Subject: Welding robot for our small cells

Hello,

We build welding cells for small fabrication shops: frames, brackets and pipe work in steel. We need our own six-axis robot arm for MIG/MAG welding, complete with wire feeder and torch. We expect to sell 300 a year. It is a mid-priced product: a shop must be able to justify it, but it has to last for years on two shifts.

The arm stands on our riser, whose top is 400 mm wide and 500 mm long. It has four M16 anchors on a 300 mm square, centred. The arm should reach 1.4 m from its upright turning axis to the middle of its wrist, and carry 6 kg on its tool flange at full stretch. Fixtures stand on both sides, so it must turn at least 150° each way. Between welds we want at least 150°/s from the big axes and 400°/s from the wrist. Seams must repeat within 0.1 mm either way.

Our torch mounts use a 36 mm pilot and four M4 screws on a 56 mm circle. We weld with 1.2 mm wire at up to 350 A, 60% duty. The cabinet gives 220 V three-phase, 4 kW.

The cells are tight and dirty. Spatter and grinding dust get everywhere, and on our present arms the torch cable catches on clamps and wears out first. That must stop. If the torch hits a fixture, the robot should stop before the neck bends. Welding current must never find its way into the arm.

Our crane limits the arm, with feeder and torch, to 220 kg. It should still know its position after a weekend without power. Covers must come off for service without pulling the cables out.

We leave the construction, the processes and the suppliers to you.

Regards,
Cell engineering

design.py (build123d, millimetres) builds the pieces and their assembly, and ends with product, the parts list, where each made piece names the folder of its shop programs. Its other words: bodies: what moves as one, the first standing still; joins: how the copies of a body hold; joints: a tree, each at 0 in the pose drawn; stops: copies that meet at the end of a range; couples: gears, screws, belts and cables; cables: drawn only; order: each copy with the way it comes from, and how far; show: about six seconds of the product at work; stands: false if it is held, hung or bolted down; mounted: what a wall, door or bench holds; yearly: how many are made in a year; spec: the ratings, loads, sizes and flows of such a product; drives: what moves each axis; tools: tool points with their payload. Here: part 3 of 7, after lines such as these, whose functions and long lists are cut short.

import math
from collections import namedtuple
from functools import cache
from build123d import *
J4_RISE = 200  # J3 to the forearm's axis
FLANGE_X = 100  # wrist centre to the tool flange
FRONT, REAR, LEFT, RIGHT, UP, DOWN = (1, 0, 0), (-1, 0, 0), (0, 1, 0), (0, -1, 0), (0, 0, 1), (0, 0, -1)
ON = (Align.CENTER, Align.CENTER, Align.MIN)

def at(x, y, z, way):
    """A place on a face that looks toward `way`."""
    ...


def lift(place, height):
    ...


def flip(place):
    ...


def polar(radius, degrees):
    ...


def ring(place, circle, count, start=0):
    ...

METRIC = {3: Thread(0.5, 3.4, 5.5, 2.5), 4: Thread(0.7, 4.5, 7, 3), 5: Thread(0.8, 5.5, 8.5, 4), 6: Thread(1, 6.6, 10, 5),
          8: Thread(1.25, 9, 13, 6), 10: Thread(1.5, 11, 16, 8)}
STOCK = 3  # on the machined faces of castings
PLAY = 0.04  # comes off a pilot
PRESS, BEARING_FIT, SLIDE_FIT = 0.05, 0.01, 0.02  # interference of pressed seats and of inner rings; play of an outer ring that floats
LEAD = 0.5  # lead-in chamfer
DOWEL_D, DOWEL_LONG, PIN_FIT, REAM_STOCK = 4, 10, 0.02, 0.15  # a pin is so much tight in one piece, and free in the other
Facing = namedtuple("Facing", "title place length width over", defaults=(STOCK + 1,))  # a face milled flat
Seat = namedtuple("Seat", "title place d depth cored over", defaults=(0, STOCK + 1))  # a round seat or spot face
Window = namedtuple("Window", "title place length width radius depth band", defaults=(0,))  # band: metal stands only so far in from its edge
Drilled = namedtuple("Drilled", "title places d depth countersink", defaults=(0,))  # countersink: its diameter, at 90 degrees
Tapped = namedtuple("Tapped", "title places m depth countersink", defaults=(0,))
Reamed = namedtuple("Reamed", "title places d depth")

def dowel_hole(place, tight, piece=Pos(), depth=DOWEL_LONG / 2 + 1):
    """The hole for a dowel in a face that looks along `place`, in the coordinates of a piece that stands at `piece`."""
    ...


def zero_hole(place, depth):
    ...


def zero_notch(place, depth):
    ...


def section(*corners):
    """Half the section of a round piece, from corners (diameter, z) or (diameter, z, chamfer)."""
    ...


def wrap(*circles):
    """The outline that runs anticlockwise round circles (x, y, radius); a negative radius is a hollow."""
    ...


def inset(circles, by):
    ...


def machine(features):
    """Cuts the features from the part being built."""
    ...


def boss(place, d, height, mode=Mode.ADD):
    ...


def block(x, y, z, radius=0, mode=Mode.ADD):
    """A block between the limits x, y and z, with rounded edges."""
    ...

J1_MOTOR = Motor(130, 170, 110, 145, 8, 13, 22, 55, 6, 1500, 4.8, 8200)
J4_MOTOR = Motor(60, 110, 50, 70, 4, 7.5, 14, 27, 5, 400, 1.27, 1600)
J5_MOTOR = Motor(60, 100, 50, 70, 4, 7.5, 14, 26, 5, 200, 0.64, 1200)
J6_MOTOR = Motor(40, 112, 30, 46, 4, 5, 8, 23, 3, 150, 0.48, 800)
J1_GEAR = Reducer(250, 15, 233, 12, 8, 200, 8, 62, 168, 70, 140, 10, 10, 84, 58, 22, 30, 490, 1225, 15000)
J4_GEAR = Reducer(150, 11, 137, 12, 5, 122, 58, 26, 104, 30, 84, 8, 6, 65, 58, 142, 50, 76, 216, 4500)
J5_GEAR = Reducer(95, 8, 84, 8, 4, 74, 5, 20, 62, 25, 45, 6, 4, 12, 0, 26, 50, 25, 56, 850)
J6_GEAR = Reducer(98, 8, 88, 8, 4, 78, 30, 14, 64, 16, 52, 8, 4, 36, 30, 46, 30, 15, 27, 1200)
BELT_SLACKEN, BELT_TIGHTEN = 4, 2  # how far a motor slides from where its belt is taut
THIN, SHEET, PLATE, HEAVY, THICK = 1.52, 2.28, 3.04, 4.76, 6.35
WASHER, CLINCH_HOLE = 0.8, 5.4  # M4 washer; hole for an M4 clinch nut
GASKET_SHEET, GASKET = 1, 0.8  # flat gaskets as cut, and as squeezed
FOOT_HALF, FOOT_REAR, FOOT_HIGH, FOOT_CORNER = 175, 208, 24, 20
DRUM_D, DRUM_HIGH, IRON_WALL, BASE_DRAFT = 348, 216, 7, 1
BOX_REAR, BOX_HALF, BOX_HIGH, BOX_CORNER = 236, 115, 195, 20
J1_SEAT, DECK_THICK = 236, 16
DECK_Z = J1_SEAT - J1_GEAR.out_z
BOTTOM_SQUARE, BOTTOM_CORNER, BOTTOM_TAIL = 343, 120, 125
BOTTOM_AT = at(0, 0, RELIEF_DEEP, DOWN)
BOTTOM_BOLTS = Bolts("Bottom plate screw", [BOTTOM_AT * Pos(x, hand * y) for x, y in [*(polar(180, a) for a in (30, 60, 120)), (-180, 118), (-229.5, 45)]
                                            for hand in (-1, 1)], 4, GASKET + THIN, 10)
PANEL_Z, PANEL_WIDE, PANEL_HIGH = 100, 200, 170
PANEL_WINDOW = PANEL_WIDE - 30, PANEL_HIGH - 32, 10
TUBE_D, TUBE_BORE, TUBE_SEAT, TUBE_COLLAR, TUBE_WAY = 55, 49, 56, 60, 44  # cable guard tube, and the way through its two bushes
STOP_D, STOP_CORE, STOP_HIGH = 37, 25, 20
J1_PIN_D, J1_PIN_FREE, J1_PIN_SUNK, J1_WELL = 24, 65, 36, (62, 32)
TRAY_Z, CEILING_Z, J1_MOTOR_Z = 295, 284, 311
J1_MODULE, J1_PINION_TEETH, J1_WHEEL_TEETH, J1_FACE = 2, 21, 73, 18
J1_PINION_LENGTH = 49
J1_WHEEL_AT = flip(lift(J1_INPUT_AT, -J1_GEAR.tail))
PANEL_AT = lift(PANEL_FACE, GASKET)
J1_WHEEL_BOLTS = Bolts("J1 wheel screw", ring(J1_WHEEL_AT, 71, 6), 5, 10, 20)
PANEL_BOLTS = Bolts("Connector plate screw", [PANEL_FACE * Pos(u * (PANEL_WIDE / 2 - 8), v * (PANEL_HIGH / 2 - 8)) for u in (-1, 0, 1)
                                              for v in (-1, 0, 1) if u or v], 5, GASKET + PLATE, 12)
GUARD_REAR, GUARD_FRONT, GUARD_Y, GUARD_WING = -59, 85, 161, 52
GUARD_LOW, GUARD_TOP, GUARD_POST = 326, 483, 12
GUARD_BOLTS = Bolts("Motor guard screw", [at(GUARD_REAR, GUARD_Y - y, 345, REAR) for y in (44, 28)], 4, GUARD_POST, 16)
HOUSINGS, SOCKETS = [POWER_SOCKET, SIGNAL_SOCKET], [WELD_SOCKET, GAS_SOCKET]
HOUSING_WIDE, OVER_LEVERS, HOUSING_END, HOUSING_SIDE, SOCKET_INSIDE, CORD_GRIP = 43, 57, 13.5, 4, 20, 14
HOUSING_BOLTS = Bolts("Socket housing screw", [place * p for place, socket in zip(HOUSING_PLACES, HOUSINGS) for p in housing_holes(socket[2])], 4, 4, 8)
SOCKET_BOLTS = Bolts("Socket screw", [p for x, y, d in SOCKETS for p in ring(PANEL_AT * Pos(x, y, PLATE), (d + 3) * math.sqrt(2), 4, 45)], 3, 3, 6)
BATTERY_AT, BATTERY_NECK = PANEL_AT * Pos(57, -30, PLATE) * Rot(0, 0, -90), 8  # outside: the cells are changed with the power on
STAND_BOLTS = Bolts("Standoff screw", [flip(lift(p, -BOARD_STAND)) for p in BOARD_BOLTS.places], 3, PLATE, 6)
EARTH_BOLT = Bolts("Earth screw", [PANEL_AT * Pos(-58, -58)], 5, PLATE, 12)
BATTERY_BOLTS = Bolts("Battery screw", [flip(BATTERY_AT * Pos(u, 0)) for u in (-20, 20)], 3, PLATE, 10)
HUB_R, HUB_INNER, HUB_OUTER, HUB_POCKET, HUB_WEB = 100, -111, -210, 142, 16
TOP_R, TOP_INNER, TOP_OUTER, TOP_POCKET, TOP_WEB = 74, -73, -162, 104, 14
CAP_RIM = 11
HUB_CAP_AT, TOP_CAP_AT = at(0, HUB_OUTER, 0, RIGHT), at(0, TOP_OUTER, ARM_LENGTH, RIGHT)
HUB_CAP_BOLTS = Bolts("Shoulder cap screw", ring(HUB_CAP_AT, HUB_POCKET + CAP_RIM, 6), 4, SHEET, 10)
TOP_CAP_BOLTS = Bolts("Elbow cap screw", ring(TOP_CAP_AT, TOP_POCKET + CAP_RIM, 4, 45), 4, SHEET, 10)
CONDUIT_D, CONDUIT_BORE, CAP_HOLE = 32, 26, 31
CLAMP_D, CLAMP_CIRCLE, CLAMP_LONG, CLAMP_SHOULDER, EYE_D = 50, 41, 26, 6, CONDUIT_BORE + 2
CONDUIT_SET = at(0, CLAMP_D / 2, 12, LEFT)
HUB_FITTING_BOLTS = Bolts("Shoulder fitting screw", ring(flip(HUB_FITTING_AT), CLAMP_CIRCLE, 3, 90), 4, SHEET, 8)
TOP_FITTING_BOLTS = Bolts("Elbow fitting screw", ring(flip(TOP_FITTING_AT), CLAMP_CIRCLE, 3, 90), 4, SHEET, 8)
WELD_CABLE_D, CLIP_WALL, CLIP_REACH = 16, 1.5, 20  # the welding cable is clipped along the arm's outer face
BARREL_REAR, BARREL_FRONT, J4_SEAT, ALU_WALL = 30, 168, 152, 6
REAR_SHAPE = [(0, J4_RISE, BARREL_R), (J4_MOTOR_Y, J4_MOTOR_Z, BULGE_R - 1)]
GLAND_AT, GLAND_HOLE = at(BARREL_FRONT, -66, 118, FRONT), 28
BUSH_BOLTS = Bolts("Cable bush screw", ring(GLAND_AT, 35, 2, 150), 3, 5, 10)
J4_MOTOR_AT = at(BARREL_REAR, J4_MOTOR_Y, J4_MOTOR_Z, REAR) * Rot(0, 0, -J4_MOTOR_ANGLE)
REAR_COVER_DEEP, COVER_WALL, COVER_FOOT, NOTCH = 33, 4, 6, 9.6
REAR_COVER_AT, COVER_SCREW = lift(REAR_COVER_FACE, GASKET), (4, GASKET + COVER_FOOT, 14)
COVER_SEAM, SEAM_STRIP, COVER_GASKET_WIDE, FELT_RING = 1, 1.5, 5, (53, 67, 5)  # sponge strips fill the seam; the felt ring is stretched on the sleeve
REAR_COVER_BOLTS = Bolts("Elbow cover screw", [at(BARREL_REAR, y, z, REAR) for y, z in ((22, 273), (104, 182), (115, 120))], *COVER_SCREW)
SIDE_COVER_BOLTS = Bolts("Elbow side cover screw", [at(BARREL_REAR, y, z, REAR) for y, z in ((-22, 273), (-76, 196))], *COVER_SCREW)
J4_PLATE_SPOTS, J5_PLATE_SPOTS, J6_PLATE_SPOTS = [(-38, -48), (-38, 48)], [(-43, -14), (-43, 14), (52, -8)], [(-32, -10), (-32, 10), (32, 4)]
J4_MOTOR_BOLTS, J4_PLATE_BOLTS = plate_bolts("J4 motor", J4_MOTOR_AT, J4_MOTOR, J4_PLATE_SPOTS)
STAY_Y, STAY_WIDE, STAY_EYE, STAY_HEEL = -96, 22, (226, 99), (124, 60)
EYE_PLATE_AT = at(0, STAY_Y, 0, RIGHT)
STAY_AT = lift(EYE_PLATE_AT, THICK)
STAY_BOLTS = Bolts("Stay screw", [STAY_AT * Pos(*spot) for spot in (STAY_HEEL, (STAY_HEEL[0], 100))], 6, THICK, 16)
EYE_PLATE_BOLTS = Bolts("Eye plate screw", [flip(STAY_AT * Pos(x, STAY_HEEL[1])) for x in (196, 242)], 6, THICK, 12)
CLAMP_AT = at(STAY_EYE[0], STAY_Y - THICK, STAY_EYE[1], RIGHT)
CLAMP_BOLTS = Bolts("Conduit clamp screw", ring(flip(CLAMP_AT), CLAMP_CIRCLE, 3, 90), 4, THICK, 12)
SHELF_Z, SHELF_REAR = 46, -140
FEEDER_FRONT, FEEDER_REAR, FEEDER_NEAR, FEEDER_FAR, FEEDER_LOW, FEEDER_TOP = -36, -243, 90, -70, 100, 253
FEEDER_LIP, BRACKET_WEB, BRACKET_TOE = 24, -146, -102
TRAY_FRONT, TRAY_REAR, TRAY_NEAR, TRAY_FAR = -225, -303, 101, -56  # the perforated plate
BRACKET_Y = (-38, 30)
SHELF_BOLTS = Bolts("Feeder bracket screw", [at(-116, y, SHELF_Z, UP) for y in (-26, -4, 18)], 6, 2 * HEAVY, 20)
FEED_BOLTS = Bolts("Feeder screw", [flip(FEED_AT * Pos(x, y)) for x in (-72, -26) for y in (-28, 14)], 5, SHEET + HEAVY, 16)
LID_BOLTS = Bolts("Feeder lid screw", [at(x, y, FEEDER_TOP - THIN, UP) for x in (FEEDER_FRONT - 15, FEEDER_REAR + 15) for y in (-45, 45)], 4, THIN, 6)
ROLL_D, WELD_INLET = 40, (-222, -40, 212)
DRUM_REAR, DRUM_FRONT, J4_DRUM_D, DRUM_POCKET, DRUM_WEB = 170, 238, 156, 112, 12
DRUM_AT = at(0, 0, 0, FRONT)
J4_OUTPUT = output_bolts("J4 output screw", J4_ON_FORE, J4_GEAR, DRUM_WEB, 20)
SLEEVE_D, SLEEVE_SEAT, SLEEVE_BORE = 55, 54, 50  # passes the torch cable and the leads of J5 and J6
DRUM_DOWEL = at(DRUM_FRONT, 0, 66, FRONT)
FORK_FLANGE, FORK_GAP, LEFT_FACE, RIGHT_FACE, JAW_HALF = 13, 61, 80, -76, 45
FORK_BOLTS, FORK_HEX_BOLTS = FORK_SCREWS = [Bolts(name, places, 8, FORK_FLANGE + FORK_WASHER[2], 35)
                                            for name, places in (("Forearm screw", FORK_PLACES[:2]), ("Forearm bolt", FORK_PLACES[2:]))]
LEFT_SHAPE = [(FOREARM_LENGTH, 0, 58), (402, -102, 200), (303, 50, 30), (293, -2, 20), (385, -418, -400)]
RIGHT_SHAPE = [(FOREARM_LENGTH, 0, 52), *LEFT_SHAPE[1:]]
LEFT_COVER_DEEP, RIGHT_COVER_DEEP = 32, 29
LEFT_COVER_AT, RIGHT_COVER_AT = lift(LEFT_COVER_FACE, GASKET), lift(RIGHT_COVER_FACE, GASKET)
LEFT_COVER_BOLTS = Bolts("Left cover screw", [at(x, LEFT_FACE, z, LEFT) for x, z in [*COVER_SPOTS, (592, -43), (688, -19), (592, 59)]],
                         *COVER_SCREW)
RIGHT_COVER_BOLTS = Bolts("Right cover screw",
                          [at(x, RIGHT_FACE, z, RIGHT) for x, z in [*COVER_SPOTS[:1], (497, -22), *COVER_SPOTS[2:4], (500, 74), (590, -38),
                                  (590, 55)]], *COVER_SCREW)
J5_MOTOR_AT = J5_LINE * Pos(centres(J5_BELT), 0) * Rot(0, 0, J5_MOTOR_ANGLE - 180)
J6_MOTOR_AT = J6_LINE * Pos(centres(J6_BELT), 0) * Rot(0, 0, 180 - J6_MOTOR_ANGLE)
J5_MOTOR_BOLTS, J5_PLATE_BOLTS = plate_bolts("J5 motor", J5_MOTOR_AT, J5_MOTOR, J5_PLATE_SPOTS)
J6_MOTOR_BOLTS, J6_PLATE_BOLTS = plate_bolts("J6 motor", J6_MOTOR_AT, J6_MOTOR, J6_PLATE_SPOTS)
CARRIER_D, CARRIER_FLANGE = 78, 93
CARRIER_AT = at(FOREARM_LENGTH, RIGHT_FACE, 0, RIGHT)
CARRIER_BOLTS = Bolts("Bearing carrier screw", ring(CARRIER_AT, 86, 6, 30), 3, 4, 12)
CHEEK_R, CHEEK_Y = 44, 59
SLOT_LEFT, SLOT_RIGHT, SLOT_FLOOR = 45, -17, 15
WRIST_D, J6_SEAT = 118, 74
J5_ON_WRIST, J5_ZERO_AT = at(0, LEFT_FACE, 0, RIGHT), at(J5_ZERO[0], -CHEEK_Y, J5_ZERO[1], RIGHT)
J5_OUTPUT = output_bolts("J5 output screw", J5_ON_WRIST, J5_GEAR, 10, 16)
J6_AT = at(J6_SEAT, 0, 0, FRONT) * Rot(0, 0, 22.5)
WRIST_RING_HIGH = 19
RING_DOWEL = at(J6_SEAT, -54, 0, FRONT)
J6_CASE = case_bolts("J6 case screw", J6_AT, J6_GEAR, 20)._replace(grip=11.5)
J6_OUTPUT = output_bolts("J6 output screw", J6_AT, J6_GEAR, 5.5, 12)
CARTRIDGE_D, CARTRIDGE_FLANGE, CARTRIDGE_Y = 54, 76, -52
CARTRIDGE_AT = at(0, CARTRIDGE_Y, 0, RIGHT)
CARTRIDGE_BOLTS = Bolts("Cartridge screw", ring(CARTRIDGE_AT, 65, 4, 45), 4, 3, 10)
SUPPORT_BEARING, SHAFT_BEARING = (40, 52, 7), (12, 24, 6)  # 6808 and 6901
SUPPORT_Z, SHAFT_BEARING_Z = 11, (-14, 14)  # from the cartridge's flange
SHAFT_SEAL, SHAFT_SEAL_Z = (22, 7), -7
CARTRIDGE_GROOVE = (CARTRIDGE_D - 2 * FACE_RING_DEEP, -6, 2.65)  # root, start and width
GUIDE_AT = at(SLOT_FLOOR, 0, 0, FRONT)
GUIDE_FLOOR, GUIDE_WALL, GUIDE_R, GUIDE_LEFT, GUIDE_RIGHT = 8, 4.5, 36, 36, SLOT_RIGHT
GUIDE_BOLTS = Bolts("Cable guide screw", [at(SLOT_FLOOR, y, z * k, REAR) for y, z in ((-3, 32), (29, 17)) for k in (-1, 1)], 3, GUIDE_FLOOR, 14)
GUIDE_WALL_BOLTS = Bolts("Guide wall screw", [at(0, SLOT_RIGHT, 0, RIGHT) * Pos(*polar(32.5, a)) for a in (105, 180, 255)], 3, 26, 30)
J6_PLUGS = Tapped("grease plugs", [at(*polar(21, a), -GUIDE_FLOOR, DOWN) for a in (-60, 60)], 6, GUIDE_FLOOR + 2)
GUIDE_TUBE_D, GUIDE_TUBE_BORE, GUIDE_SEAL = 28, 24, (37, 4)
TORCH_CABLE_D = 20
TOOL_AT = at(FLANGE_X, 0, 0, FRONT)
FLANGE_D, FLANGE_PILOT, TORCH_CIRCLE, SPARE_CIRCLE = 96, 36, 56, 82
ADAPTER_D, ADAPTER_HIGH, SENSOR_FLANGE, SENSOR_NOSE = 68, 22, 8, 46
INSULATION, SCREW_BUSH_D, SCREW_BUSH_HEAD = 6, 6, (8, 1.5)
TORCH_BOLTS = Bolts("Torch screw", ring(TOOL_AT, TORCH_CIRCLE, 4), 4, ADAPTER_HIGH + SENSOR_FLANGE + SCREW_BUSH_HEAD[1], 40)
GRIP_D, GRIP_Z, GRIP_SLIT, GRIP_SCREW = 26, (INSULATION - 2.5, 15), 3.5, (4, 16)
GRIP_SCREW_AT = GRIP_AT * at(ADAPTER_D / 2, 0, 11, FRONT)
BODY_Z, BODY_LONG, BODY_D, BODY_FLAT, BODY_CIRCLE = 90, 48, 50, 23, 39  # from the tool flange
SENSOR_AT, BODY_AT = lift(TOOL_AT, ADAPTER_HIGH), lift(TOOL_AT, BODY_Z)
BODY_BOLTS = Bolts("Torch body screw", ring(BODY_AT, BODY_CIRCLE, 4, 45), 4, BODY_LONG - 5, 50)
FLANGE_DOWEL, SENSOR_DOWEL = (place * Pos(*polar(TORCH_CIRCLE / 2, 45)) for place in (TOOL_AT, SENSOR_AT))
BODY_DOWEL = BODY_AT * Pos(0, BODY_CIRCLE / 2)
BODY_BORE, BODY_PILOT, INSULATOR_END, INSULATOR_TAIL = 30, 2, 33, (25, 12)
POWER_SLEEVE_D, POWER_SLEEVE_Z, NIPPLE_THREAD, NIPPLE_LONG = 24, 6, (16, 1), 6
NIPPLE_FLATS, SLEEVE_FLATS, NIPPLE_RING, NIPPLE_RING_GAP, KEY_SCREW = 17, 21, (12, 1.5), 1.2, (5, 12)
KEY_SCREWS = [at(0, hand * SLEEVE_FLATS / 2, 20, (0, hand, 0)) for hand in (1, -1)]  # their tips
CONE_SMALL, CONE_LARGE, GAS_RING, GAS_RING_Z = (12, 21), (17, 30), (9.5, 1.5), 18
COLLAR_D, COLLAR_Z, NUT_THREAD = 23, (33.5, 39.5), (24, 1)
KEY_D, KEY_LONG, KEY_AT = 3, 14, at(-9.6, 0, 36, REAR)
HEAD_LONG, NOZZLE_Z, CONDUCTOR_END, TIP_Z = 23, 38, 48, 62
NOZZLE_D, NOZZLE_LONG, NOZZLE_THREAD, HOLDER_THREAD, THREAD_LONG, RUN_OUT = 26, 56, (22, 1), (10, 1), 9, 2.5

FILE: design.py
@cache
def wrist_casting():
    with BuildPart() as drum:
        revolve(section((0, 4), (72, 4), (104, 44), (WRIST_D, 54), (WRIST_D, J6_SEAT + STOCK), (0, J6_SEAT + STOCK)), Axis.Z)
        with Locations(ring(Pos(0, 0, 36), WRIST_D + 2, 4, 67.5) + ring(Pos(0, 0, 36), WRIST_D + 2, 4, 22.5)):  # scallops
            Cylinder(5, 28, align=ON, mode=Mode.SUBTRACT)
    with BuildPart() as wrist:
        with Locations(at(0, 0, 0, LEFT)):
            Cylinder(CHEEK_R, 2 * CHEEK_Y + 2 * STOCK)
        add(drum.part.moved(at(0, 0, 0, FRONT)))
        # the torch cable swings in this slot
        block((-60, SLOT_FLOOR - STOCK), (SLOT_RIGHT + STOCK, SLOT_LEFT - STOCK), (-60, 60), 0, Mode.SUBTRACT)
        boss(at(0, 0, 0, RIGHT), CARTRIDGE_D - 2 * STOCK, 70, Mode.SUBTRACT)
        boss(J5_OUTPUT.heads[0], 10, SLOT_LEFT, Mode.SUBTRACT)  # the way to the front output screw
        for degrees in (45, 180):  # lugs on the drum
            boss(Rot(degrees, 0, 0) * at(J6_SEAT - 6, 0, WRIST_D / 2 - 3, UP), 9, 14)
        boss(flip(J5_ZERO_AT), 14, 26)  # for the zero pin
        boss(at(0, 0, 0, FRONT), CARTRIDGE_D, 80, Mode.SUBTRACT)
        boss(lift(J6_AT, -J6_GEAR.back - 2), J6_GEAR.body - 2 * STOCK, 40, Mode.SUBTRACT)
    return wrist.part


WRIST_WORK = [
    Facing("J6 case face", at(J6_SEAT, 0, 0, FRONT), 126, 126),
    Seat("J6 case pilot", J6_AT, J6_GEAR.body, J6_GEAR.back + 2, J6_GEAR.body - 8, 0),
    J6_CASE.tapped(), dowel_hole(RING_DOWEL, True),
    Facing("left cheek", at(0, CHEEK_Y, 0, LEFT), 96, 96),
    Seat("J5 output seat", at(0, CHEEK_Y, 0, LEFT), J5_GEAR.out_d, CHEEK_Y - LEFT_FACE + J5_GEAR.out_z, 0, 0),
    J5_OUTPUT.drilled(),
    Facing("right cheek", at(0, -CHEEK_Y, 0, RIGHT), 96, 96),
    Seat("cartridge flange seat", at(0, -CHEEK_Y, 0, RIGHT), CARTRIDGE_FLANGE + 0.6, CHEEK_Y + CARTRIDGE_Y, CARTRIDGE_D - 8, 0),
    Seat("cartridge bore", CARTRIDGE_AT, CARTRIDGE_D, SLOT_RIGHT - CARTRIDGE_Y + 0.5, CARTRIDGE_D - 8, 0),
    CARTRIDGE_BOLTS.tapped(), zero_hole(J5_ZERO_AT, 10), *GUIDE_WALL_BOLTS.sunk(SLOT_RIGHT - CARTRIDGE_Y - GUIDE_WALL_BOLTS.grip),
    Window("cable slot", at(-CHEEK_R, (SLOT_LEFT + SLOT_RIGHT) / 2, 0, REAR), SLOT_LEFT - SLOT_RIGHT, 2 * CHEEK_R + 22, 10, CHEEK_R + SLOT_FLOOR),
    GUIDE_BOLTS.tapped(),
]
WRIST_HOLES = [GUIDE_WALL_BOLTS.drilled_from_heads()]


def make_wrist_housing():
    with BuildPart() as wrist:
        add(wrist_casting())
        machine(WRIST_WORK + WRIST_HOLES)
    return wrist.part

def cover_room(shape, deep, lean, radius, bolts, facet):
    """The hollow of a cover, less a boss for each screw."""
    with BuildPart() as room:
        with BuildSketch(Plane.XY.offset(-STOCK)):
            add(wrap(*inset(shape, COVER_WALL)))
        extrude(amount=deep + STOCK - COVER_WALL, taper=lean)
        fillet(room.edges().group_by(Axis.Z)[-1], max(radius - COVER_WALL, 2))
        if facet:
            split(bisect_by=facet.offset(COVER_WALL))
        with BuildSketch(Plane.XY.offset(-STOCK)) as bosses:
            add(notches(shape, bolts, NOTCH + 7))
        extrude(bosses.sketch, amount=deep + STOCK, taper=-1.5, mode=Mode.SUBTRACT)
    return room.part


def notches(shape, bolts, wide):
    """A slot from each screw out through the nearest edge."""
    rim, slots = wrap(*shape).outer_wire(), []
    for place in bolts.places:
        screw = Vector(place.position.X, place.position.Y)
        beyond = screw + (rim.closest_points(Vertex(screw))[0] - screw).normalized() * 14
        slots.append(wrap((screw.X, screw.Y, wide / 2), (beyond.X, beyond.Y, wide / 2 + 2)))
    return slots


def cover_outside(shape, deep, lean, radius, bolts, facet):
    """A dished cover on z = 0, with stock under its rim and a notch for each screw."""
    with BuildPart() as cover:
        with BuildSketch(Plane.XY.offset(-STOCK)):
            add(wrap(*shape))
        extrude(amount=deep + STOCK, taper=lean)
        fillet(cover.edges().group_by(Axis.Z)[-1], radius)
        if facet:
            split(bisect_by=facet)
        with BuildSketch(Plane.XY.offset(COVER_FOOT + 2)) as slots:
            add(notches(shape, bolts, NOTCH))
        extrude(slots.sketch, amount=deep, taper=-1.5, mode=Mode.SUBTRACT)
    return cover.part


def mirrored(circles):
    """The same outline, seen from its other side."""
    return [(x, -y, r) for x, y, r in circles[::-1]]


Cover = namedtuple("Cover", "shape deep lean radius bolts facet holes half", defaults=(None, (), 0))  # half: the side of x = 0 that is kept
LEFT_FACET = Plane(Pos(290, -62, LEFT_COVER_DEEP) * Rot(0, 0, -20) * Rot(-135, 0, 0))  # bevels the upper rear corner
LEFT_COVER = Cover(mirrored(LEFT_SHAPE), LEFT_COVER_DEEP, 8, 4, LEFT_COVER_BOLTS.seen_from(LEFT_COVER_AT), LEFT_FACET)
RIGHT_COVER = Cover(RIGHT_SHAPE, RIGHT_COVER_DEEP, 2, 17, RIGHT_COVER_BOLTS.seen_from(RIGHT_COVER_AT))
ELBOW_COVER = Cover(mirrored(REAR_SHAPE), REAR_COVER_DEEP, 2, 10, REAR_COVER_BOLTS.seen_from(REAR_COVER_AT), None, [(0, J4_RISE, SLEEVE_D + 2)], 1)
SIDE_COVER = ELBOW_COVER._replace(bolts=SIDE_COVER_BOLTS.seen_from(REAR_COVER_AT), half=-1)


def cover_work(cover):
    box = wrap(*cover.shape).bounding_box()
    return [Facing("joint face", at(box.center().X, box.center().Y, 0, DOWN), box.size.X + 16, box.size.Y + 16), cover.bolts.drilled(),
            *cover.bolts.sunk(2), *[Seat("cable hole", at(x, -y, cover.deep, UP), d, COVER_WALL + 1, 0, 0) for x, y, d in cover.holes]]


def seam_of(cover):
    """The plane at which half a cover ends; it looks toward the half."""
    return Plane((cover.half * COVER_SEAM / 2, 0, 0), z_dir=(cover.half, 0, 0))


def make_cover(cover):
    with BuildPart() as part:
        add(cover_outside(*cover[:6]))
        add(cover_room(*cover[:6]), mode=Mode.SUBTRACT)
        if cover.half:
            split(bisect_by=seam_of(cover))
        machine(cover_work(cover))
    return part.part


def make_left_cover():
    return make_cover(LEFT_COVER)


def make_right_cover():
    return make_cover(RIGHT_COVER)


def make_elbow_cover():
    return make_cover(ELBOW_COVER)


def make_elbow_side_cover():
    return make_cover(SIDE_COVER)


def cover_gasket(*halves):
    """A band under a cover's rim, with an eye for each screw."""
    shape = halves[0].shape
    screw_spots = [spot for cover in halves for spot in spots(cover.bolts, Pos())]
    with BuildPart() as gasket:
        with BuildSketch():
            add(wrap(*shape))
            add(wrap(*inset(shape, COVER_GASKET_WIDE)), mode=Mode.SUBTRACT)
            with Locations(screw_spots):
                Circle(NOTCH / 2 + 3.5)
                Circle(METRIC[COVER_SCREW[0]].clear / 2, mode=Mode.SUBTRACT)
            add(wrap(*shape), mode=Mode.INTERSECT)
        extrude(amount=GASKET_SHEET)
    return gasket.part


def make_left_cover_gasket():
    return cover_gasket(LEFT_COVER)


def make_right_cover_gasket():
    return cover_gasket(RIGHT_COVER)


def make_elbow_cover_gasket():
    return cover_gasket(ELBOW_COVER, SIDE_COVER)


@cache
def seam_strips():
    """The upper and the lower strip; they follow the edge of the elbow side cover."""
    with BuildPart() as strips:
        edges = make_elbow_side_cover().faces().filter_by(Plane.YZ).group_by(Axis.X)[-1]
        extrude([Pos((COVER_SEAM - SEAM_STRIP) / 2, 0) * edge for edge in edges], amount=SEAM_STRIP, dir=FRONT)
    return strips.solids().sort_by(Axis.Y)


# ================================================================ turned pieces
# Corners (diameter, z, chamfer) of the outside and of the bore, each from the low end up.
Round = namedtuple("Round", "outside inside")
TUBE_LONG = J1_MOTOR_Z - 2 - (DECK_Z - DECK_THICK)
J4_OUT_X = J4_SEAT + J4_GEAR.out_z
SLEEVE_LONG = J4_OUT_X + DRUM_WEB - (BARREL_REAR - REAR_COVER_DEEP)
J6_OUT, FLANGE_FACE = J6_GEAR.out_z, FLANGE_X - J6_SEAT
SHAFT_D, SHAFT_END_D, SEAL_BACK = SHAFT_BEARING[0], 8, SHAFT_SEAL_Z + SHAFT_SEAL[1]


def tip_diameter(teeth):
    return J1_MODULE * (teeth + 2)


GUARD_TUBE = Round([(TUBE_COLLAR, -4), (TUBE_COLLAR, 0), (TUBE_SEAT + PRESS, 0), (TUBE_SEAT + PRESS, DECK_THICK - 2), (TUBE_D, DECK_THICK),
                    (TUBE_D, TUBE_LONG - 3), (TUBE_D - 2, TUBE_LONG)],
                   [(TUBE_BORE, -4), (TUBE_BORE, TUBE_LONG)])
J1_PIN = Round([(STOP_CORE + PRESS, -J1_PIN_SUNK, 1), (STOP_CORE + PRESS, 0), (STOP_CORE + 2, 0), (STOP_CORE + 2, 1), (J1_PIN_D, 3),
                (J1_PIN_D, J1_PIN_FREE, 1)], [(0, -J1_PIN_SUNK), (0, J1_PIN_FREE)])
J1_WHEEL = Round([(tip_diameter(J1_WHEEL_TEETH), -3), (tip_diameter(J1_WHEEL_TEETH), J1_FACE - 3)],
                 [(J1_GEAR.shaft, -3, LEAD), (J1_GEAR.shaft, 0), (J1_GEAR.bore, 0), (J1_GEAR.bore, J1_WHEEL_BOLTS.grip),
                  (J1_GEAR.shaft, J1_WHEEL_BOLTS.grip), (J1_GEAR.shaft, J1_FACE - 3)])
J1_PINION = Round([(tip_diameter(J1_PINION_TEETH), 0), (tip_diameter(J1_PINION_TEETH), J1_FACE + 2), (35, J1_FACE + 2), (35, J1_PINION_LENGTH, LEAD)],
                  [(J1_MOTOR.shaft, 0, LEAD), (J1_MOTOR.shaft, J1_PINION_LENGTH, LEAD)])
J4_DRUM = Round([(J4_DRUM_D, DRUM_REAR, 1), (J4_DRUM_D, DRUM_FRONT, 2)],
                [(J4_GEAR.body + 4, DRUM_REAR), (J4_GEAR.body + 4, J4_OUT_X - 3), (J4_GEAR.out_d, J4_OUT_X - 3, LEAD), (J4_GEAR.out_d, J4_OUT_X),
                 (SLEEVE_SEAT, J4_OUT_X, LEAD),
                 (SLEEVE_SEAT, J4_OUT_X + DRUM_WEB), (DRUM_POCKET, J4_OUT_X + DRUM_WEB), (DRUM_POCKET, DRUM_FRONT, LEAD)])
J4_SLEEVE = Round([(SLEEVE_D, DRUM_WEB - SLEEVE_LONG), (SLEEVE_D, 0), (SLEEVE_SEAT + PRESS, 0), (SLEEVE_SEAT + PRESS, DRUM_WEB, LEAD)],
                  [(SLEEVE_BORE, DRUM_WEB - SLEEVE_LONG, 1.5), (SLEEVE_BORE, DRUM_WEB)])
FLOAT = 0.5  # of the support bearing's outer ring, each way: the J5 reducer locates the wrist
CARRIER = Round([(CARRIER_D - PLAY, -14, LEAD), (CARRIER_D - PLAY, 0), (CARRIER_FLANGE, 0), (CARRIER_FLANGE, CARRIER_BOLTS.grip, LEAD)],
                [(SUPPORT_BEARING[1] + SLIDE_FIT, -14, LEAD), (SUPPORT_BEARING[1] + SLIDE_FIT, FLOAT - 6), (SUPPORT_BEARING[1] - 4, FLOAT - 6),
                 (SUPPORT_BEARING[1] - 4, CARRIER_BOLTS.grip)])
CARTRIDGE = Round([(CARTRIDGE_D - PLAY, -14, LEAD), (CARTRIDGE_D - PLAY, 0), (CARTRIDGE_FLANGE, 0), (CARTRIDGE_FLANGE, 7),
                   (SUPPORT_BEARING[1] - 4, 7), (SUPPORT_BEARING[1] - 4, SUPPORT_Z - FLOAT), (SUPPORT_BEARING[0] + 3, SUPPORT_Z - FLOAT),
                   (SUPPORT_BEARING[0] + 3, SUPPORT_Z), (SUPPORT_BEARING[0] + BEARING_FIT, SUPPORT_Z), (SUPPORT_BEARING[0] + BEARING_FIT, 20, LEAD)],
                  [(SHAFT_BEARING[1], -14, LEAD), (SHAFT_BEARING[1], -8), (SHAFT_SEAL[0], -8, 0.3), (SHAFT_SEAL[0], SEAL_BACK),
                   (SHAFT_SEAL[0] - 2, SEAL_BACK), (SHAFT_SEAL[0] - 2, 14), (SHAFT_BEARING[1], 14), (SHAFT_BEARING[1], 20, LEAD)])
J6_SHAFT = Round([(SHAFT_D, 21, LEAD), (SHAFT_D, 72), (15, 72), (15, 79.5), (SHAFT_END_D - 0.02, 79.5), (SHAFT_END_D - 0.02, 99, LEAD)],
                 [(0, 21), (0, 99)])
WRIST_RING = Round([(WRIST_D, 0.4, LEAD), (WRIST_D, WRIST_RING_HIGH - 6), (WRIST_D - 5, WRIST_RING_HIGH - 5), (WRIST_D - 5, WRIST_RING_HIGH, 1.5)],
                   [(J6_GEAR.od + 0.4, 0.4, LEAD), (J6_GEAR.od + 0.4, J6_GEAR.flange), (J6_GEAR.body + 1, J6_GEAR.flange),
                    (J6_GEAR.body + 1, J6_CASE.grip), (FLANGE_D + 4, J6_CASE.grip), (FLANGE_D + 4, WRIST_RING_HIGH)])
TOOL_FLANGE = Round([(J6_GEAR.out_d + 8, J6_OUT - 1.5), (J6_GEAR.out_d + 8, J6_OUT), (FLANGE_D, J6_OUT, LEAD), (FLANGE_D, FLANGE_FACE, 1)],
                    [(J6_GEAR.out_d, J6_OUT - 1.5, LEAD), (J6_GEAR.out_d, J6_OUT), (GUIDE_SEAL[0], J6_OUT, LEAD),
                     (GUIDE_SEAL[0], J6_OUT + GUIDE_SEAL[1]), (GUIDE_TUBE_D + 0.4, J6_OUT + GUIDE_SEAL[1]), (GUIDE_TUBE_D + 0.4, FLANGE_FACE - 3),
                     (FLANGE_PILOT, FLANGE_FACE - 3), (FLANGE_PILOT, FLANGE_FACE, LEAD)])
GUIDE_TUBE_END = FLANGE_X - 3.5 - SLOT_FLOOR
GUIDE_TUBE = Round([(GUIDE_TUBE_D + PRESS, -GUIDE_FLOOR, 0.3), (GUIDE_TUBE_D + PRESS, 0), (GUIDE_TUBE_D + 3, 0), (GUIDE_TUBE_D + 3, 1.5),
                    (GUIDE_TUBE_D, 1.5), (GUIDE_TUBE_D, GUIDE_TUBE_END, 0.8)],
                   [(GUIDE_TUBE_BORE, -GUIDE_FLOOR, 1.2), (GUIDE_TUBE_BORE, GUIDE_TUBE_END)])  # the tool flange steadies its far end
INSULATING_FLANGE = Round([(FLANGE_PILOT - PLAY, -2.5, LEAD), (FLANGE_PILOT - PLAY, 0), (ADAPTER_D, 0, LEAD), (ADAPTER_D, INSULATION, LEAD)],
                          [(GUIDE_TUBE_BORE, -2.5), (GUIDE_TUBE_BORE, INSULATION - 3), (FLANGE_PILOT, INSULATION - 3), (FLANGE_PILOT, INSULATION, LEAD)])
ADAPTER = Round([(FLANGE_PILOT - PLAY, GRIP_Z[0], LEAD), (FLANGE_PILOT - PLAY, INSULATION), (ADAPTER_D, INSULATION, 1), (ADAPTER_D, ADAPTER_HIGH, 1)],
                [(GRIP_D, GRIP_Z[0]), (GRIP_D, GRIP_Z[1]), (FLANGE_PILOT, GRIP_Z[1]), (FLANGE_PILOT, ADAPTER_HIGH, LEAD)])
CABLE_GRIP = Round([(GRIP_D - 0.1, z, LEAD) for z in GRIP_Z], [(TORCH_CABLE_D - 0.2, z, LEAD) for z in GRIP_Z])
NUT_END, NIPPLE_END = COLLAR_Z[1] - 1.5, POWER_SLEEVE_Z + NIPPLE_LONG + 1.5  # of the tapped threads
TORCH_BODY = Round([(BODY_D, 0, 1), (BODY_D, BODY_LONG, 2)],
                   [(BODY_BORE, 0, LEAD), (BODY_BORE, INSULATOR_END), (COLLAR_D, INSULATOR_END), (COLLAR_D, NUT_END), (NUT_THREAD[0], NUT_END),
                    (NUT_THREAD[0], BODY_LONG)])
INSULATOR = Round([(INSULATOR_TAIL[0] - 0.2, -INSULATOR_TAIL[1], LEAD), (INSULATOR_TAIL[0] - 0.2, BODY_PILOT), (BODY_BORE - 0.06, BODY_PILOT),
                   (BODY_BORE - 0.06, INSULATOR_END, LEAD)],
                  [(TORCH_CABLE_D + 1, -INSULATOR_TAIL[1]), (TORCH_CABLE_D + 1, POWER_SLEEVE_Z), (POWER_SLEEVE_D, POWER_SLEEVE_Z),
                   (POWER_SLEEVE_D, INSULATOR_END, LEAD)])
NIPPLE_CORE, NIPPLE_FLOOR = NIPPLE_THREAD[0] - NIPPLE_THREAD[1], NIPPLE_END + 2
POWER_SLEEVE = Round([(POWER_SLEEVE_D - 0.06, POWER_SLEEVE_Z, 0.3), (POWER_SLEEVE_D - 0.06, CONE_LARGE[1], LEAD)],
                     [(NIPPLE_THREAD[0], POWER_SLEEVE_Z), (NIPPLE_THREAD[0], NIPPLE_END), (NIPPLE_CORE, NIPPLE_END), (NIPPLE_CORE, NIPPLE_FLOOR),
                      (CONE_SMALL[0], NIPPLE_FLOOR), CONE_SMALL, CONE_LARGE])  # joins cable and neck
TIP_THREAD, TIP_M, GAS_BORE = 9, 6, 6.5
TIP_HOLDER = Round([(HOLDER_THREAD[0], CONDUCTOR_END - THREAD_LONG, 0.6), (HOLDER_THREAD[0], CONDUCTOR_END), (13, CONDUCTOR_END), (13, TIP_Z, 1)],
                   [(GAS_BORE, CONDUCTOR_END - THREAD_LONG), (GAS_BORE, TIP_Z - TIP_THREAD), (TIP_M, TIP_Z - TIP_THREAD), (TIP_M, TIP_Z)])
FITTING = Round([(CLAMP_D, 0, 1), (CLAMP_D, 18, 1), (CLAMP_D - 5, 18), (CLAMP_D - 5, CLAMP_LONG, 2)],
                [(CONDUIT_BORE + 2, 0, 1.5), (CONDUIT_BORE + 2, CLAMP_SHOULDER), (CONDUIT_D + 0.5, CLAMP_SHOULDER), (CONDUIT_D + 0.5, CLAMP_LONG, 1.5)])
BUSH = Round([(GLAND_HOLE - 0.2, -10, LEAD), (GLAND_HOLE - 0.2, 0), (44, 0), (44, BUSH_BOLTS.grip, 1)],
             [(GLAND_HOLE - 4, -10, LEAD), (GLAND_HOLE - 4, BUSH_BOLTS.grip, 1.5)])


def revolved(piece):
    revolve(section(*piece.outside, *piece.inside[::-1]), Axis.Z)


def turned(piece, features=()):
    with BuildPart() as part:
        revolved(piece)
        machine(features)
    return part.part


BACKLASH = 0.1


def flank(module, teeth, depth, steps):
    """Radius and half angle of an involute tooth, from `depth` modules under the pitch circle to the tip."""
    pitch, pressure = module * teeth / 2, math.radians(20)
    base, low = pitch * math.cos(pressure), pitch - depth * module
    points = []
    for k in range(steps + 1):
        r = max(low, base) + (pitch + module - max(low, base)) * k / steps
        slope = math.acos(min(base / r, 1))
        points.append((r, (math.pi * module / 2 - BACKLASH) / (2 * pitch) + math.tan(pressure) - pressure - math.tan(slope) + slope))
    return [(low, points[0][1])] * (low < base) + points


def cut_teeth(teeth, low, high):
    """Spur teeth, one of them on the x axis."""
    side_points = [(r, math.pi / teeth - half) for r, half in flank(J1_MODULE, teeth, 1.25, 4)]
    side_points.append((side_points[-1][0] + 1, side_points[-1][1]))
    with BuildSketch(Plane.XY.offset(low)) as gaps:
        with PolarLocations(0, teeth, start_angle=180 / teeth):
            Polygon(*[polar(r, -math.degrees(a)) for r, a in side_points], *[polar(r, math.degrees(a)) for r, a in side_points[::-1]], align=None)
    extrude(gaps.sketch, amount=high - low, mode=Mode.SUBTRACT)


def keyway_reach(shaft, key):
    return shaft / 2 + round(0.47 * key, 1)


def keyway(shaft, key, low, high):
    block((0, keyway_reach(shaft, key)), (-key / 2, key / 2), (low, high), 0, Mode.SUBTRACT)


J1_PIN_WORK = [Tapped("thread to draw it out", [at(0, 0, J1_PIN_FREE, UP)], 10, 15)]
J1_WHEEL_WORK = [J1_WHEEL_BOLTS.seen_from(J1_WHEEL_AT).drilled_from_heads()]
J4_DRUM_WORK = [J4_OUTPUT.seen_from(DRUM_AT).drilled(), *[bolts.seen_from(DRUM_AT).tapped() for bolts in FORK_SCREWS],
                dowel_hole(DRUM_DOWEL, True, DRUM_AT), zero_notch(at(0, J4_DRUM_D / 2 - 3, DRUM_REAR, DOWN), 3)]
CARRIER_WORK = [CARRIER_BOLTS.seen_from(CARRIER_AT).drilled_from_heads()]
CARTRIDGE_WORK = [*CARTRIDGE_BOLTS.seen_from(CARTRIDGE_AT).sunk(4), CARTRIDGE_BOLTS.seen_from(CARTRIDGE_AT).drilled_from_heads()]
SHAFT_FLAT = 0.5
J6_SHAFT_WORK = [Window("flat for the pinion's screw", at(0, SHAFT_D / 2, 32, LEFT), 24, 7, 2.5, SHAFT_FLAT),
                 Window("flat for the pulley's screw", at(0, SHAFT_END_D / 2, 84, LEFT), 20, 7, 2.5, SHAFT_FLAT)]
J6_NOTCH = J6_AT.inverse() * at(J6_SEAT, 0, 0, FRONT)
WRIST_RING_WORK = [J6_CASE.seen_from(J6_AT).drilled_from_heads(), zero_notch(J6_NOTCH * Pos(0, FLANGE_D / 2 + 6, WRIST_RING_HIGH), 3)]
WRIST_RING_HOLES = [dowel_hole(flip(lift(RING_DOWEL, 0.4)), False, J6_AT)]
TOOL_FLANGE_WORK = [*J6_OUTPUT.seen_from(J6_AT).sunk(4.5), J6_OUTPUT.seen_from(J6_AT).drilled_from_heads(), TORCH_BOLTS.seen_from(J6_AT).tapped(12),
                    Tapped("spare tool threads", ring(J6_NOTCH * Pos(0, 0, FLANGE_FACE), SPARE_CIRCLE, 8, 22.5), 5, 12),
                    dowel_hole(FLANGE_DOWEL, False, J6_AT), zero_notch(J6_NOTCH * Pos(0, FLANGE_D / 2 + 3, FLANGE_FACE), FLANGE_FACE - WRIST_RING_HIGH)]


def bush_holes(top):
    return Drilled("holes for the screw bushes", ring(Pos(0, 0, top), TORCH_CIRCLE, len(TORCH_BOLTS.places)), SCREW_BUSH_D + 0.2, top + 1)


INSULATING_FLANGE_WORK = [bush_holes(INSULATION), dowel_hole(lift(FLANGE_DOWEL, INSULATION), False, TOOL_AT, INSULATION + 1)]
ADAPTER_NOTCHES = [Seat("lever notch", place, 10, 4, 0, 1) for place in ring(at(0, 0, INSULATION, DOWN), ADAPTER_D + 4, 8, 22.5)]  # to lift it off
ADAPTER_WORK = [bush_holes(ADAPTER_HIGH), dowel_hole(SENSOR_DOWEL, True, TOOL_AT, ADAPTER_HIGH - INSULATION + 1),
                Tapped("cable grip screw", [GRIP_SCREW_AT], GRIP_SCREW[0], (ADAPTER_D - GRIP_D) / 2 + 2)]
CABLE_GRIP_WORK = [Window("slit", at(0, -GRIP_D / 2, sum(GRIP_Z) / 2, RIGHT), GRIP_SLIT, 18, 1.7, 4)]
POWER_SLEEVE_WORK = [Window("spanner flat", lift(tip, (POWER_SLEEVE_D - SLEEVE_FLATS) / 2), 24, 12, 4, (POWER_SLEEVE_D - SLEEVE_FLATS) / 2)
                     for tip in KEY_SCREWS]
INSULATOR_WORK = [Drilled("key screw holes", [lift(tip, (BODY_BORE - SLEEVE_FLATS) / 2) for tip in KEY_SCREWS], KEY_SCREW[0] + 0.1, 5)]
TORCH_BODY_WORK = [Window("spanner flat", Pos(BODY_D / 2, 0, 30) * Rot(0, 90, 0), 28, 32, 4, BODY_D / 2 - BODY_FLAT),
                   *BODY_BOLTS.seen_from(BODY_AT).sunk(BODY_LONG - BODY_BOLTS.grip)]
TORCH_BODY_HOLES = [BODY_BOLTS.seen_from(BODY_AT).drilled_from_heads(), dowel_hole(flip(BODY_DOWEL), True, BODY_AT),
                    Reamed("key hole", [lift(KEY_AT, BODY_D / 2 + KEY_AT.position.X)], KEY_D - PIN_FIT, 15),
                    Tapped("key screws", [lift(tip, (BODY_D - SLEEVE_FLATS) / 2) for tip in KEY_SCREWS], KEY_SCREW[0], 12.5)]
BUSH_WORK = [BUSH_BOLTS.seen_from(GLAND_AT).drilled_from_heads()]
GAS_HOLES = [Drilled("gas holes", [Rot(0, 0, a) * Pos(6.5, 0, 51.3) * Rot(0, 90, 0) for a in range(0, 360, 90)], 2, 4)]
FITTING_WORK = [CLAMP_BOLTS.seen_from(CLAMP_AT).tapped(), Tapped("conduit screw", [CONDUIT_SET], 5, 11)]


def make_guard_tube():
    return turned(GUARD_TUBE)


def make_j1_stop_core():
    return turned(J1_PIN, J1_PIN_WORK)


def make_j1_wheel():
    with BuildPart() as wheel:
        revolved(J1_WHEEL)
        machine(J1_WHEEL_WORK)
        cut_teeth(J1_WHEEL_TEETH, -3, J1_FACE - 3)
    return wheel.part


def make_j1_pinion():
    with BuildPart() as pinion:
        revolved(J1_PINION)
        keyway(J1_MOTOR.shaft, J1_MOTOR.key, 0, J1_PINION_LENGTH)
        cut_teeth(J1_PINION_TEETH, 0, J1_FACE + 2)
    return pinion.part


def make_j4_drum():
    return turned(J4_DRUM, J4_DRUM_WORK)


def make_j4_sleeve():
    return turned(J4_SLEEVE)


def make_bearing_carrier():
    return turned(CARRIER, CARRIER_WORK)


def make_cartridge():
    root, start, wide = CARTRIDGE_GROOVE
    with BuildPart() as cartridge:
        revolved(CARTRIDGE)
        revolve(section((root, start), (CARTRIDGE_D, start), (CARTRIDGE_D, start + wide), (root, start + wide)), Axis.Z, mode=Mode.SUBTRACT)
        machine(CARTRIDGE_WORK)
    return cartridge.part


def make_j6_shaft():
    return turned(J6_SHAFT, J6_SHAFT_WORK)


def make_wrist_ring():
    return turned(WRIST_RING, WRIST_RING_WORK + WRIST_RING_HOLES)


def make_tool_flange():
    return turned(TOOL_FLANGE, TOOL_FLANGE_WORK)


def make_insulating_flange():
    return turned(INSULATING_FLANGE, INSULATING_FLANGE_WORK)


def make_cable_grip():
    return turned(CABLE_GRIP, CABLE_GRIP_WORK)


def make_torch_adapter():
    return turned(ADAPTER, ADAPTER_NOTCHES + ADAPTER_WORK)


def make_guide_tube():
    return turned(GUIDE_TUBE)


def make_torch_body():
    return turned(TORCH_BODY, TORCH_BODY_WORK + TORCH_BODY_HOLES)


def make_torch_insulator():
    return turned(INSULATOR, INSULATOR_WORK)


def make_power_sleeve():
    return turned(POWER_SLEEVE, POWER_SLEEVE_WORK)


def make_tip_holder():
    return turned(TIP_HOLDER, GAS_HOLES)


def make_conduit_fitting():
    return turned(FITTING, FITTING_WORK)


def make_cable_bush():
    return turned(BUSH, BUSH_WORK)


GUIDE_WORK = [Seat("guide tube bore", Pos(), GUIDE_TUBE_D, GUIDE_FLOOR + 0.5, 0, 0), GUIDE_BOLTS.seen_from(GUIDE_AT).drilled(),
              GUIDE_WALL_BOLTS.seen_from(GUIDE_AT).tapped()]


def make_cable_guide():
    """An angle that covers the two openings of the gear room."""
    with BuildPart() as guide:
        with BuildSketch(Plane.YZ.offset(GUIDE_RIGHT)):
            with Locations((0, -SLOT_FLOOR)):
                Circle(GUIDE_R)
            Rectangle(2 * GUIDE_R, GUIDE_R, align=(Align.CENTER, Align.MIN), mode=Mode.SUBTRACT)
        extrude(amount=GUIDE_WALL)
        block((GUIDE_RIGHT + GUIDE_WALL, GUIDE_LEFT), (-GUIDE_R, GUIDE_R), (-GUIDE_FLOOR, 0))
        machine([*GUIDE_WORK, J6_PLUGS])
    return guide.part


# ================================================================ sheet metal
def spots(bolts, place):
    return [(p.position.X, p.position.Y) for p in bolts.seen_from(place).places]


def clearance_holes(bolts, place):
    with Locations(spots(bolts, place)):
        Circle(METRIC[bolts.m].clear / 2, mode=Mode.SUBTRACT)

def make_connector_plate():
    with BuildPart() as plate:
        with BuildSketch():
            RectangleRounded(PANEL_WIDE, PANEL_HIGH, 6)
            for x, y, d in SOCKETS:
                with Locations((x, y)):
                    Circle(d / 2 + 0.25, mode=Mode.SUBTRACT)
            for x, y, long in HOUSINGS:
                with Locations((x, y)):
                    RectangleRounded(HOUSING_WIDE - 2 * HOUSING_SIDE, long - 2 * HOUSING_END, 2, mode=Mode.SUBTRACT)
            with Locations(tuple((PANEL_AT.inverse() * BATTERY_AT).position)[:2]):
                Circle(BATTERY_NECK / 2 + 0.25, mode=Mode.SUBTRACT)
            for bolts in (PANEL_BOLTS, STAND_BOLTS, BATTERY_BOLTS, EARTH_BOLT):
                clearance_holes(bolts, PANEL_AT)
        extrude(amount=PLATE)
        machine(PANEL_WORK)
    return plate.part


PANEL_WORK = [bolts.seen_from(PANEL_AT).tapped(PLATE + 2) for bolts in (HOUSING_BOLTS, SOCKET_BOLTS)]


def make_connector_gasket():
    with BuildPart() as gasket:
        with BuildSketch():
            RectangleRounded(PANEL_WIDE, PANEL_HIGH, 6)
            RectangleRounded(*PANEL_WINDOW, mode=Mode.SUBTRACT)
            clearance_holes(PANEL_BOLTS, PANEL_AT)
        extrude(amount=GASKET_SHEET)
    return gasket.part


def bottom_outline():
    """It covers drum and connector box."""
    with BuildSketch(mode=Mode.PRIVATE) as outline:
        RectangleRounded(BOTTOM_SQUARE, BOTTOM_SQUARE, BOTTOM_CORNER)
        for rear, half, corner in ((FOOT_REAR - 10, BOTTOM_TAIL, 6), (BOX_REAR - 1, BOX_HALF - 1, BOX_CORNER)):
            with Locations((-rear / 2, 0)):
                RectangleRounded(rear, 2 * half, corner)
        with Locations(spots(BOTTOM_BOLTS, BOTTOM_AT)):
            Circle(METRIC[BOTTOM_BOLTS.m].clear / 2, mode=Mode.SUBTRACT)
    return outline.sketch


def make_bottom_plate():
    with BuildPart() as plate:
        extrude(bottom_outline(), amount=THIN, dir=UP)
    return plate.part


def make_bottom_gasket():
    with BuildPart() as gasket:
        with BuildSketch():
            add(bottom_outline())
            Circle(DRUM_D / 2 - 2 * IRON_WALL, mode=Mode.SUBTRACT)
            with Locations((-BOX_REAR / 2, 0)):
                RectangleRounded(BOX_REAR - 4 * IRON_WALL, 2 * BOX_HALF - 4 * IRON_WALL, 10, mode=Mode.SUBTRACT)
        extrude(amount=GASKET_SHEET)
    return gasket.part


def arm_cap(pocket, bolts, fitting_bolts, place):
    with BuildPart() as cap:
        with BuildSketch():
            Circle(pocket / 2 + CAP_RIM)
            Circle(CAP_HOLE / 2, mode=Mode.SUBTRACT)
            clearance_holes(bolts, place)
            clearance_holes(fitting_bolts, place)
        extrude(amount=SHEET)
    return cap.part


def make_shoulder_cap():
    return arm_cap(HUB_POCKET, HUB_CAP_BOLTS, HUB_FITTING_BOLTS, HUB_CAP_AT)


def make_elbow_cap():
    return arm_cap(TOP_POCKET, TOP_CAP_BOLTS, TOP_FITTING_BOLTS, TOP_CAP_AT)


def motor_plate_work(bolts, place):
    return [Tapped("motor screws", [at(x, y, 0, DOWN) for x, y in spots(bolts, place)], bolts.m, HEAVY + 2)]


def motor_plate(motor, bolts, place, screw_spots):
    """Its slots let the motor slide, to slip the belt on and to tension it."""
    slots = [(x + (BELT_SLACKEN - BELT_TIGHTEN) / 2, y) for x, y in screw_spots]
    with BuildPart() as plate:
        with BuildSketch():
            RectangleRounded(motor.frame + 2, motor.frame + 2, 6)
            for x, y in slots:
                add(wrap((0, 0, motor.frame / 2 - 2), (x, y, 9)))
            with Locations(slots):
                SlotOverall(BELT_SLACKEN + BELT_TIGHTEN + 4.8, 4.8, mode=Mode.SUBTRACT)
            Circle(motor.pilot / 2 + 0.15, mode=Mode.SUBTRACT)
        extrude(amount=HEAVY)
        machine(motor_plate_work(bolts, place))
    return plate.part


def make_j4_motor_plate():
    return motor_plate(J4_MOTOR, J4_MOTOR_BOLTS, J4_MOTOR_AT, J4_PLATE_SPOTS)


def make_j5_motor_plate():
    return motor_plate(J5_MOTOR, J5_MOTOR_BOLTS, J5_MOTOR_AT, J5_PLATE_SPOTS)


def make_j6_motor_plate():
    return motor_plate(J6_MOTOR, J6_MOTOR_BOLTS, J6_MOTOR_AT, J6_PLATE_SPOTS)


STAY_WORK = [EYE_PLATE_BOLTS.seen_from(STAY_AT).tapped(THICK + 3)]


def make_conduit_stay():
    heel, toe = spots(STAY_BOLTS, STAY_AT)
    with BuildPart() as stay:
        with BuildSketch():
            add(wrap((*heel, STAY_WIDE / 2), (*spots(EYE_PLATE_BOLTS, STAY_AT)[-1], STAY_WIDE / 2)))
            add(wrap((*heel, STAY_WIDE / 2 - 1), (*toe, STAY_WIDE / 2 - 1)))
            clearance_holes(STAY_BOLTS, STAY_AT)
        extrude(amount=THICK)
        machine(STAY_WORK)
    return stay.part


def make_eye_plate():
    with BuildPart() as plate:
        with BuildSketch():
            add(wrap(*[(*spot, STAY_WIDE / 2) for spot in spots(EYE_PLATE_BOLTS, EYE_PLATE_AT)], (*STAY_EYE, CLAMP_D / 2 + 3)))
            with Locations(STAY_EYE):
                Circle(EYE_D / 2, mode=Mode.SUBTRACT)
            clearance_holes(EYE_PLATE_BOLTS, EYE_PLATE_AT)
            clearance_holes(CLAMP_BOLTS, EYE_PLATE_AT)
        extrude(amount=THICK)
    return plate.part


TRAY_AT = at(0, 0, SHELF_Z, UP)


def make_accessory_plate():
    far, near = BRACKET_Y
    with BuildPart() as plate:
        with BuildSketch() as blank:
            Polygon((BRACKET_TOE, far), (BRACKET_TOE, near), (TRAY_FRONT, near), (TRAY_FRONT, TRAY_NEAR), (TRAY_REAR, TRAY_NEAR),
                    (TRAY_REAR, TRAY_FAR), (TRAY_FRONT, TRAY_FAR), (TRAY_FRONT, far), align=None)
            fillet(blank.vertices(), 4)
            with Locations(((TRAY_FRONT + TRAY_REAR) / 2, (TRAY_NEAR + TRAY_FAR) / 2)):
                with GridLocations(24, 25, 3, 6):
                    Circle(2.75, mode=Mode.SUBTRACT)
            clearance_holes(SHELF_BOLTS, TRAY_AT)
            with Locations(spots(FEED_BOLTS, TRAY_AT)):  # a key reaches the feeder's screws through these
                Circle(3.5, mode=Mode.SUBTRACT)
        extrude(amount=HEAVY)
    return plate.part


# A folded strip: the corners of its middle line, the plane they lie in, and its limits across that plane.
Folded = namedtuple("Folded", "corners plane across thick radius")
MOTOR_GUARD = Folded([(GUARD_REAR + THIN / 2, GUARD_Y - GUARD_WING), (GUARD_REAR + THIN / 2, GUARD_Y - THIN / 2), (GUARD_FRONT, GUARD_Y - THIN / 2),
                      (GUARD_FRONT, GUARD_Y - GUARD_WING)],
                     Plane.XY, (GUARD_LOW, GUARD_TOP), THIN, 2)
BRACKET = Folded([(BRACKET_TOE, SHELF_Z + 1.5 * HEAVY), (BRACKET_WEB, SHELF_Z + 1.5 * HEAVY), (BRACKET_WEB, FEEDER_LOW - HEAVY / 2),
                  (FEEDER_REAR + 6, FEEDER_LOW - HEAVY / 2)],
                 Plane.XZ, (-BRACKET_Y[1], -BRACKET_Y[0]), HEAVY, 5.5)
CASE_TOP, CASE_LOW = FEEDER_TOP - THIN - SHEET / 2, FEEDER_LOW + SHEET / 2
FEEDER_CASE = Folded([(FEEDER_FRONT - FEEDER_LIP, CASE_TOP), (FEEDER_FRONT - SHEET / 2, CASE_TOP), (FEEDER_FRONT - SHEET / 2, CASE_LOW),
                      (FEEDER_REAR + SHEET / 2, CASE_LOW), (FEEDER_REAR + SHEET / 2, CASE_TOP), (FEEDER_REAR + FEEDER_LIP, CASE_TOP)],
                     Plane.XZ, (THIN - FEEDER_NEAR, -FEEDER_FAR - THIN - 2), SHEET, 2.5)
FEEDER_LID = Folded([(FEEDER_NEAR - THIN, FEEDER_TOP - THIN / 2), (FEEDER_FAR + THIN / 2, FEEDER_TOP - THIN / 2), (FEEDER_FAR + THIN / 2, FEEDER_LOW)],
                    Plane.YZ, (FEEDER_REAR, FEEDER_FRONT), THIN, 2)
# grommets in the feeder's case: its lead at the front; the wire's hose and the welding cable at the rear
LEAD_GROMMET, INLET_GROMMET = (12, SHEET, 6), (22, SHEET, WELD_CABLE_D)
FEEDER_LEAD_AT = at(FEEDER_FRONT - SHEET, -36, 118, FRONT)
INLETS = [at(FEEDER_REAR + SHEET, y, z, REAR) for y, z in ((0, J4_RISE), WELD_INLET[1:])]
CASE_HOLES = [(at(FEEDER_FRONT, 0, J4_RISE, FRONT), 34), (FEEDER_LEAD_AT, LEAD_GROMMET[0]), (INLETS, INLET_GROMMET[0]),
              (LID_BOLTS.places, CLINCH_HOLE)]


def fold(strip):
    with BuildSketch(strip.plane.offset(strip.across[0])) as profile:
        with BuildLine() as middle:
            FilletPolyline(*strip.corners, radius=strip.radius + strip.thick / 2)
        trace(middle.line, line_width=strip.thick)
    extrude(profile.sketch, amount=strip.across[1] - strip.across[0], dir=strip.plane.z_dir)


def pierce(places, d, thick):
    with Locations(places):
        Cylinder(d / 2, 2 * thick + 12, mode=Mode.SUBTRACT)


def make_motor_guard():
    with BuildPart() as guard:
        fold(MOTOR_GUARD)
        pierce(GUARD_BOLTS.places, CLINCH_HOLE, THIN)
    return guard.part


def make_feeder_bracket():
    with BuildPart() as bracket:
        fold(BRACKET)
        for bolts in (SHELF_BOLTS, FEED_BOLTS):
            pierce(bolts.places, METRIC[bolts.m].clear, HEAVY)
    return bracket.part
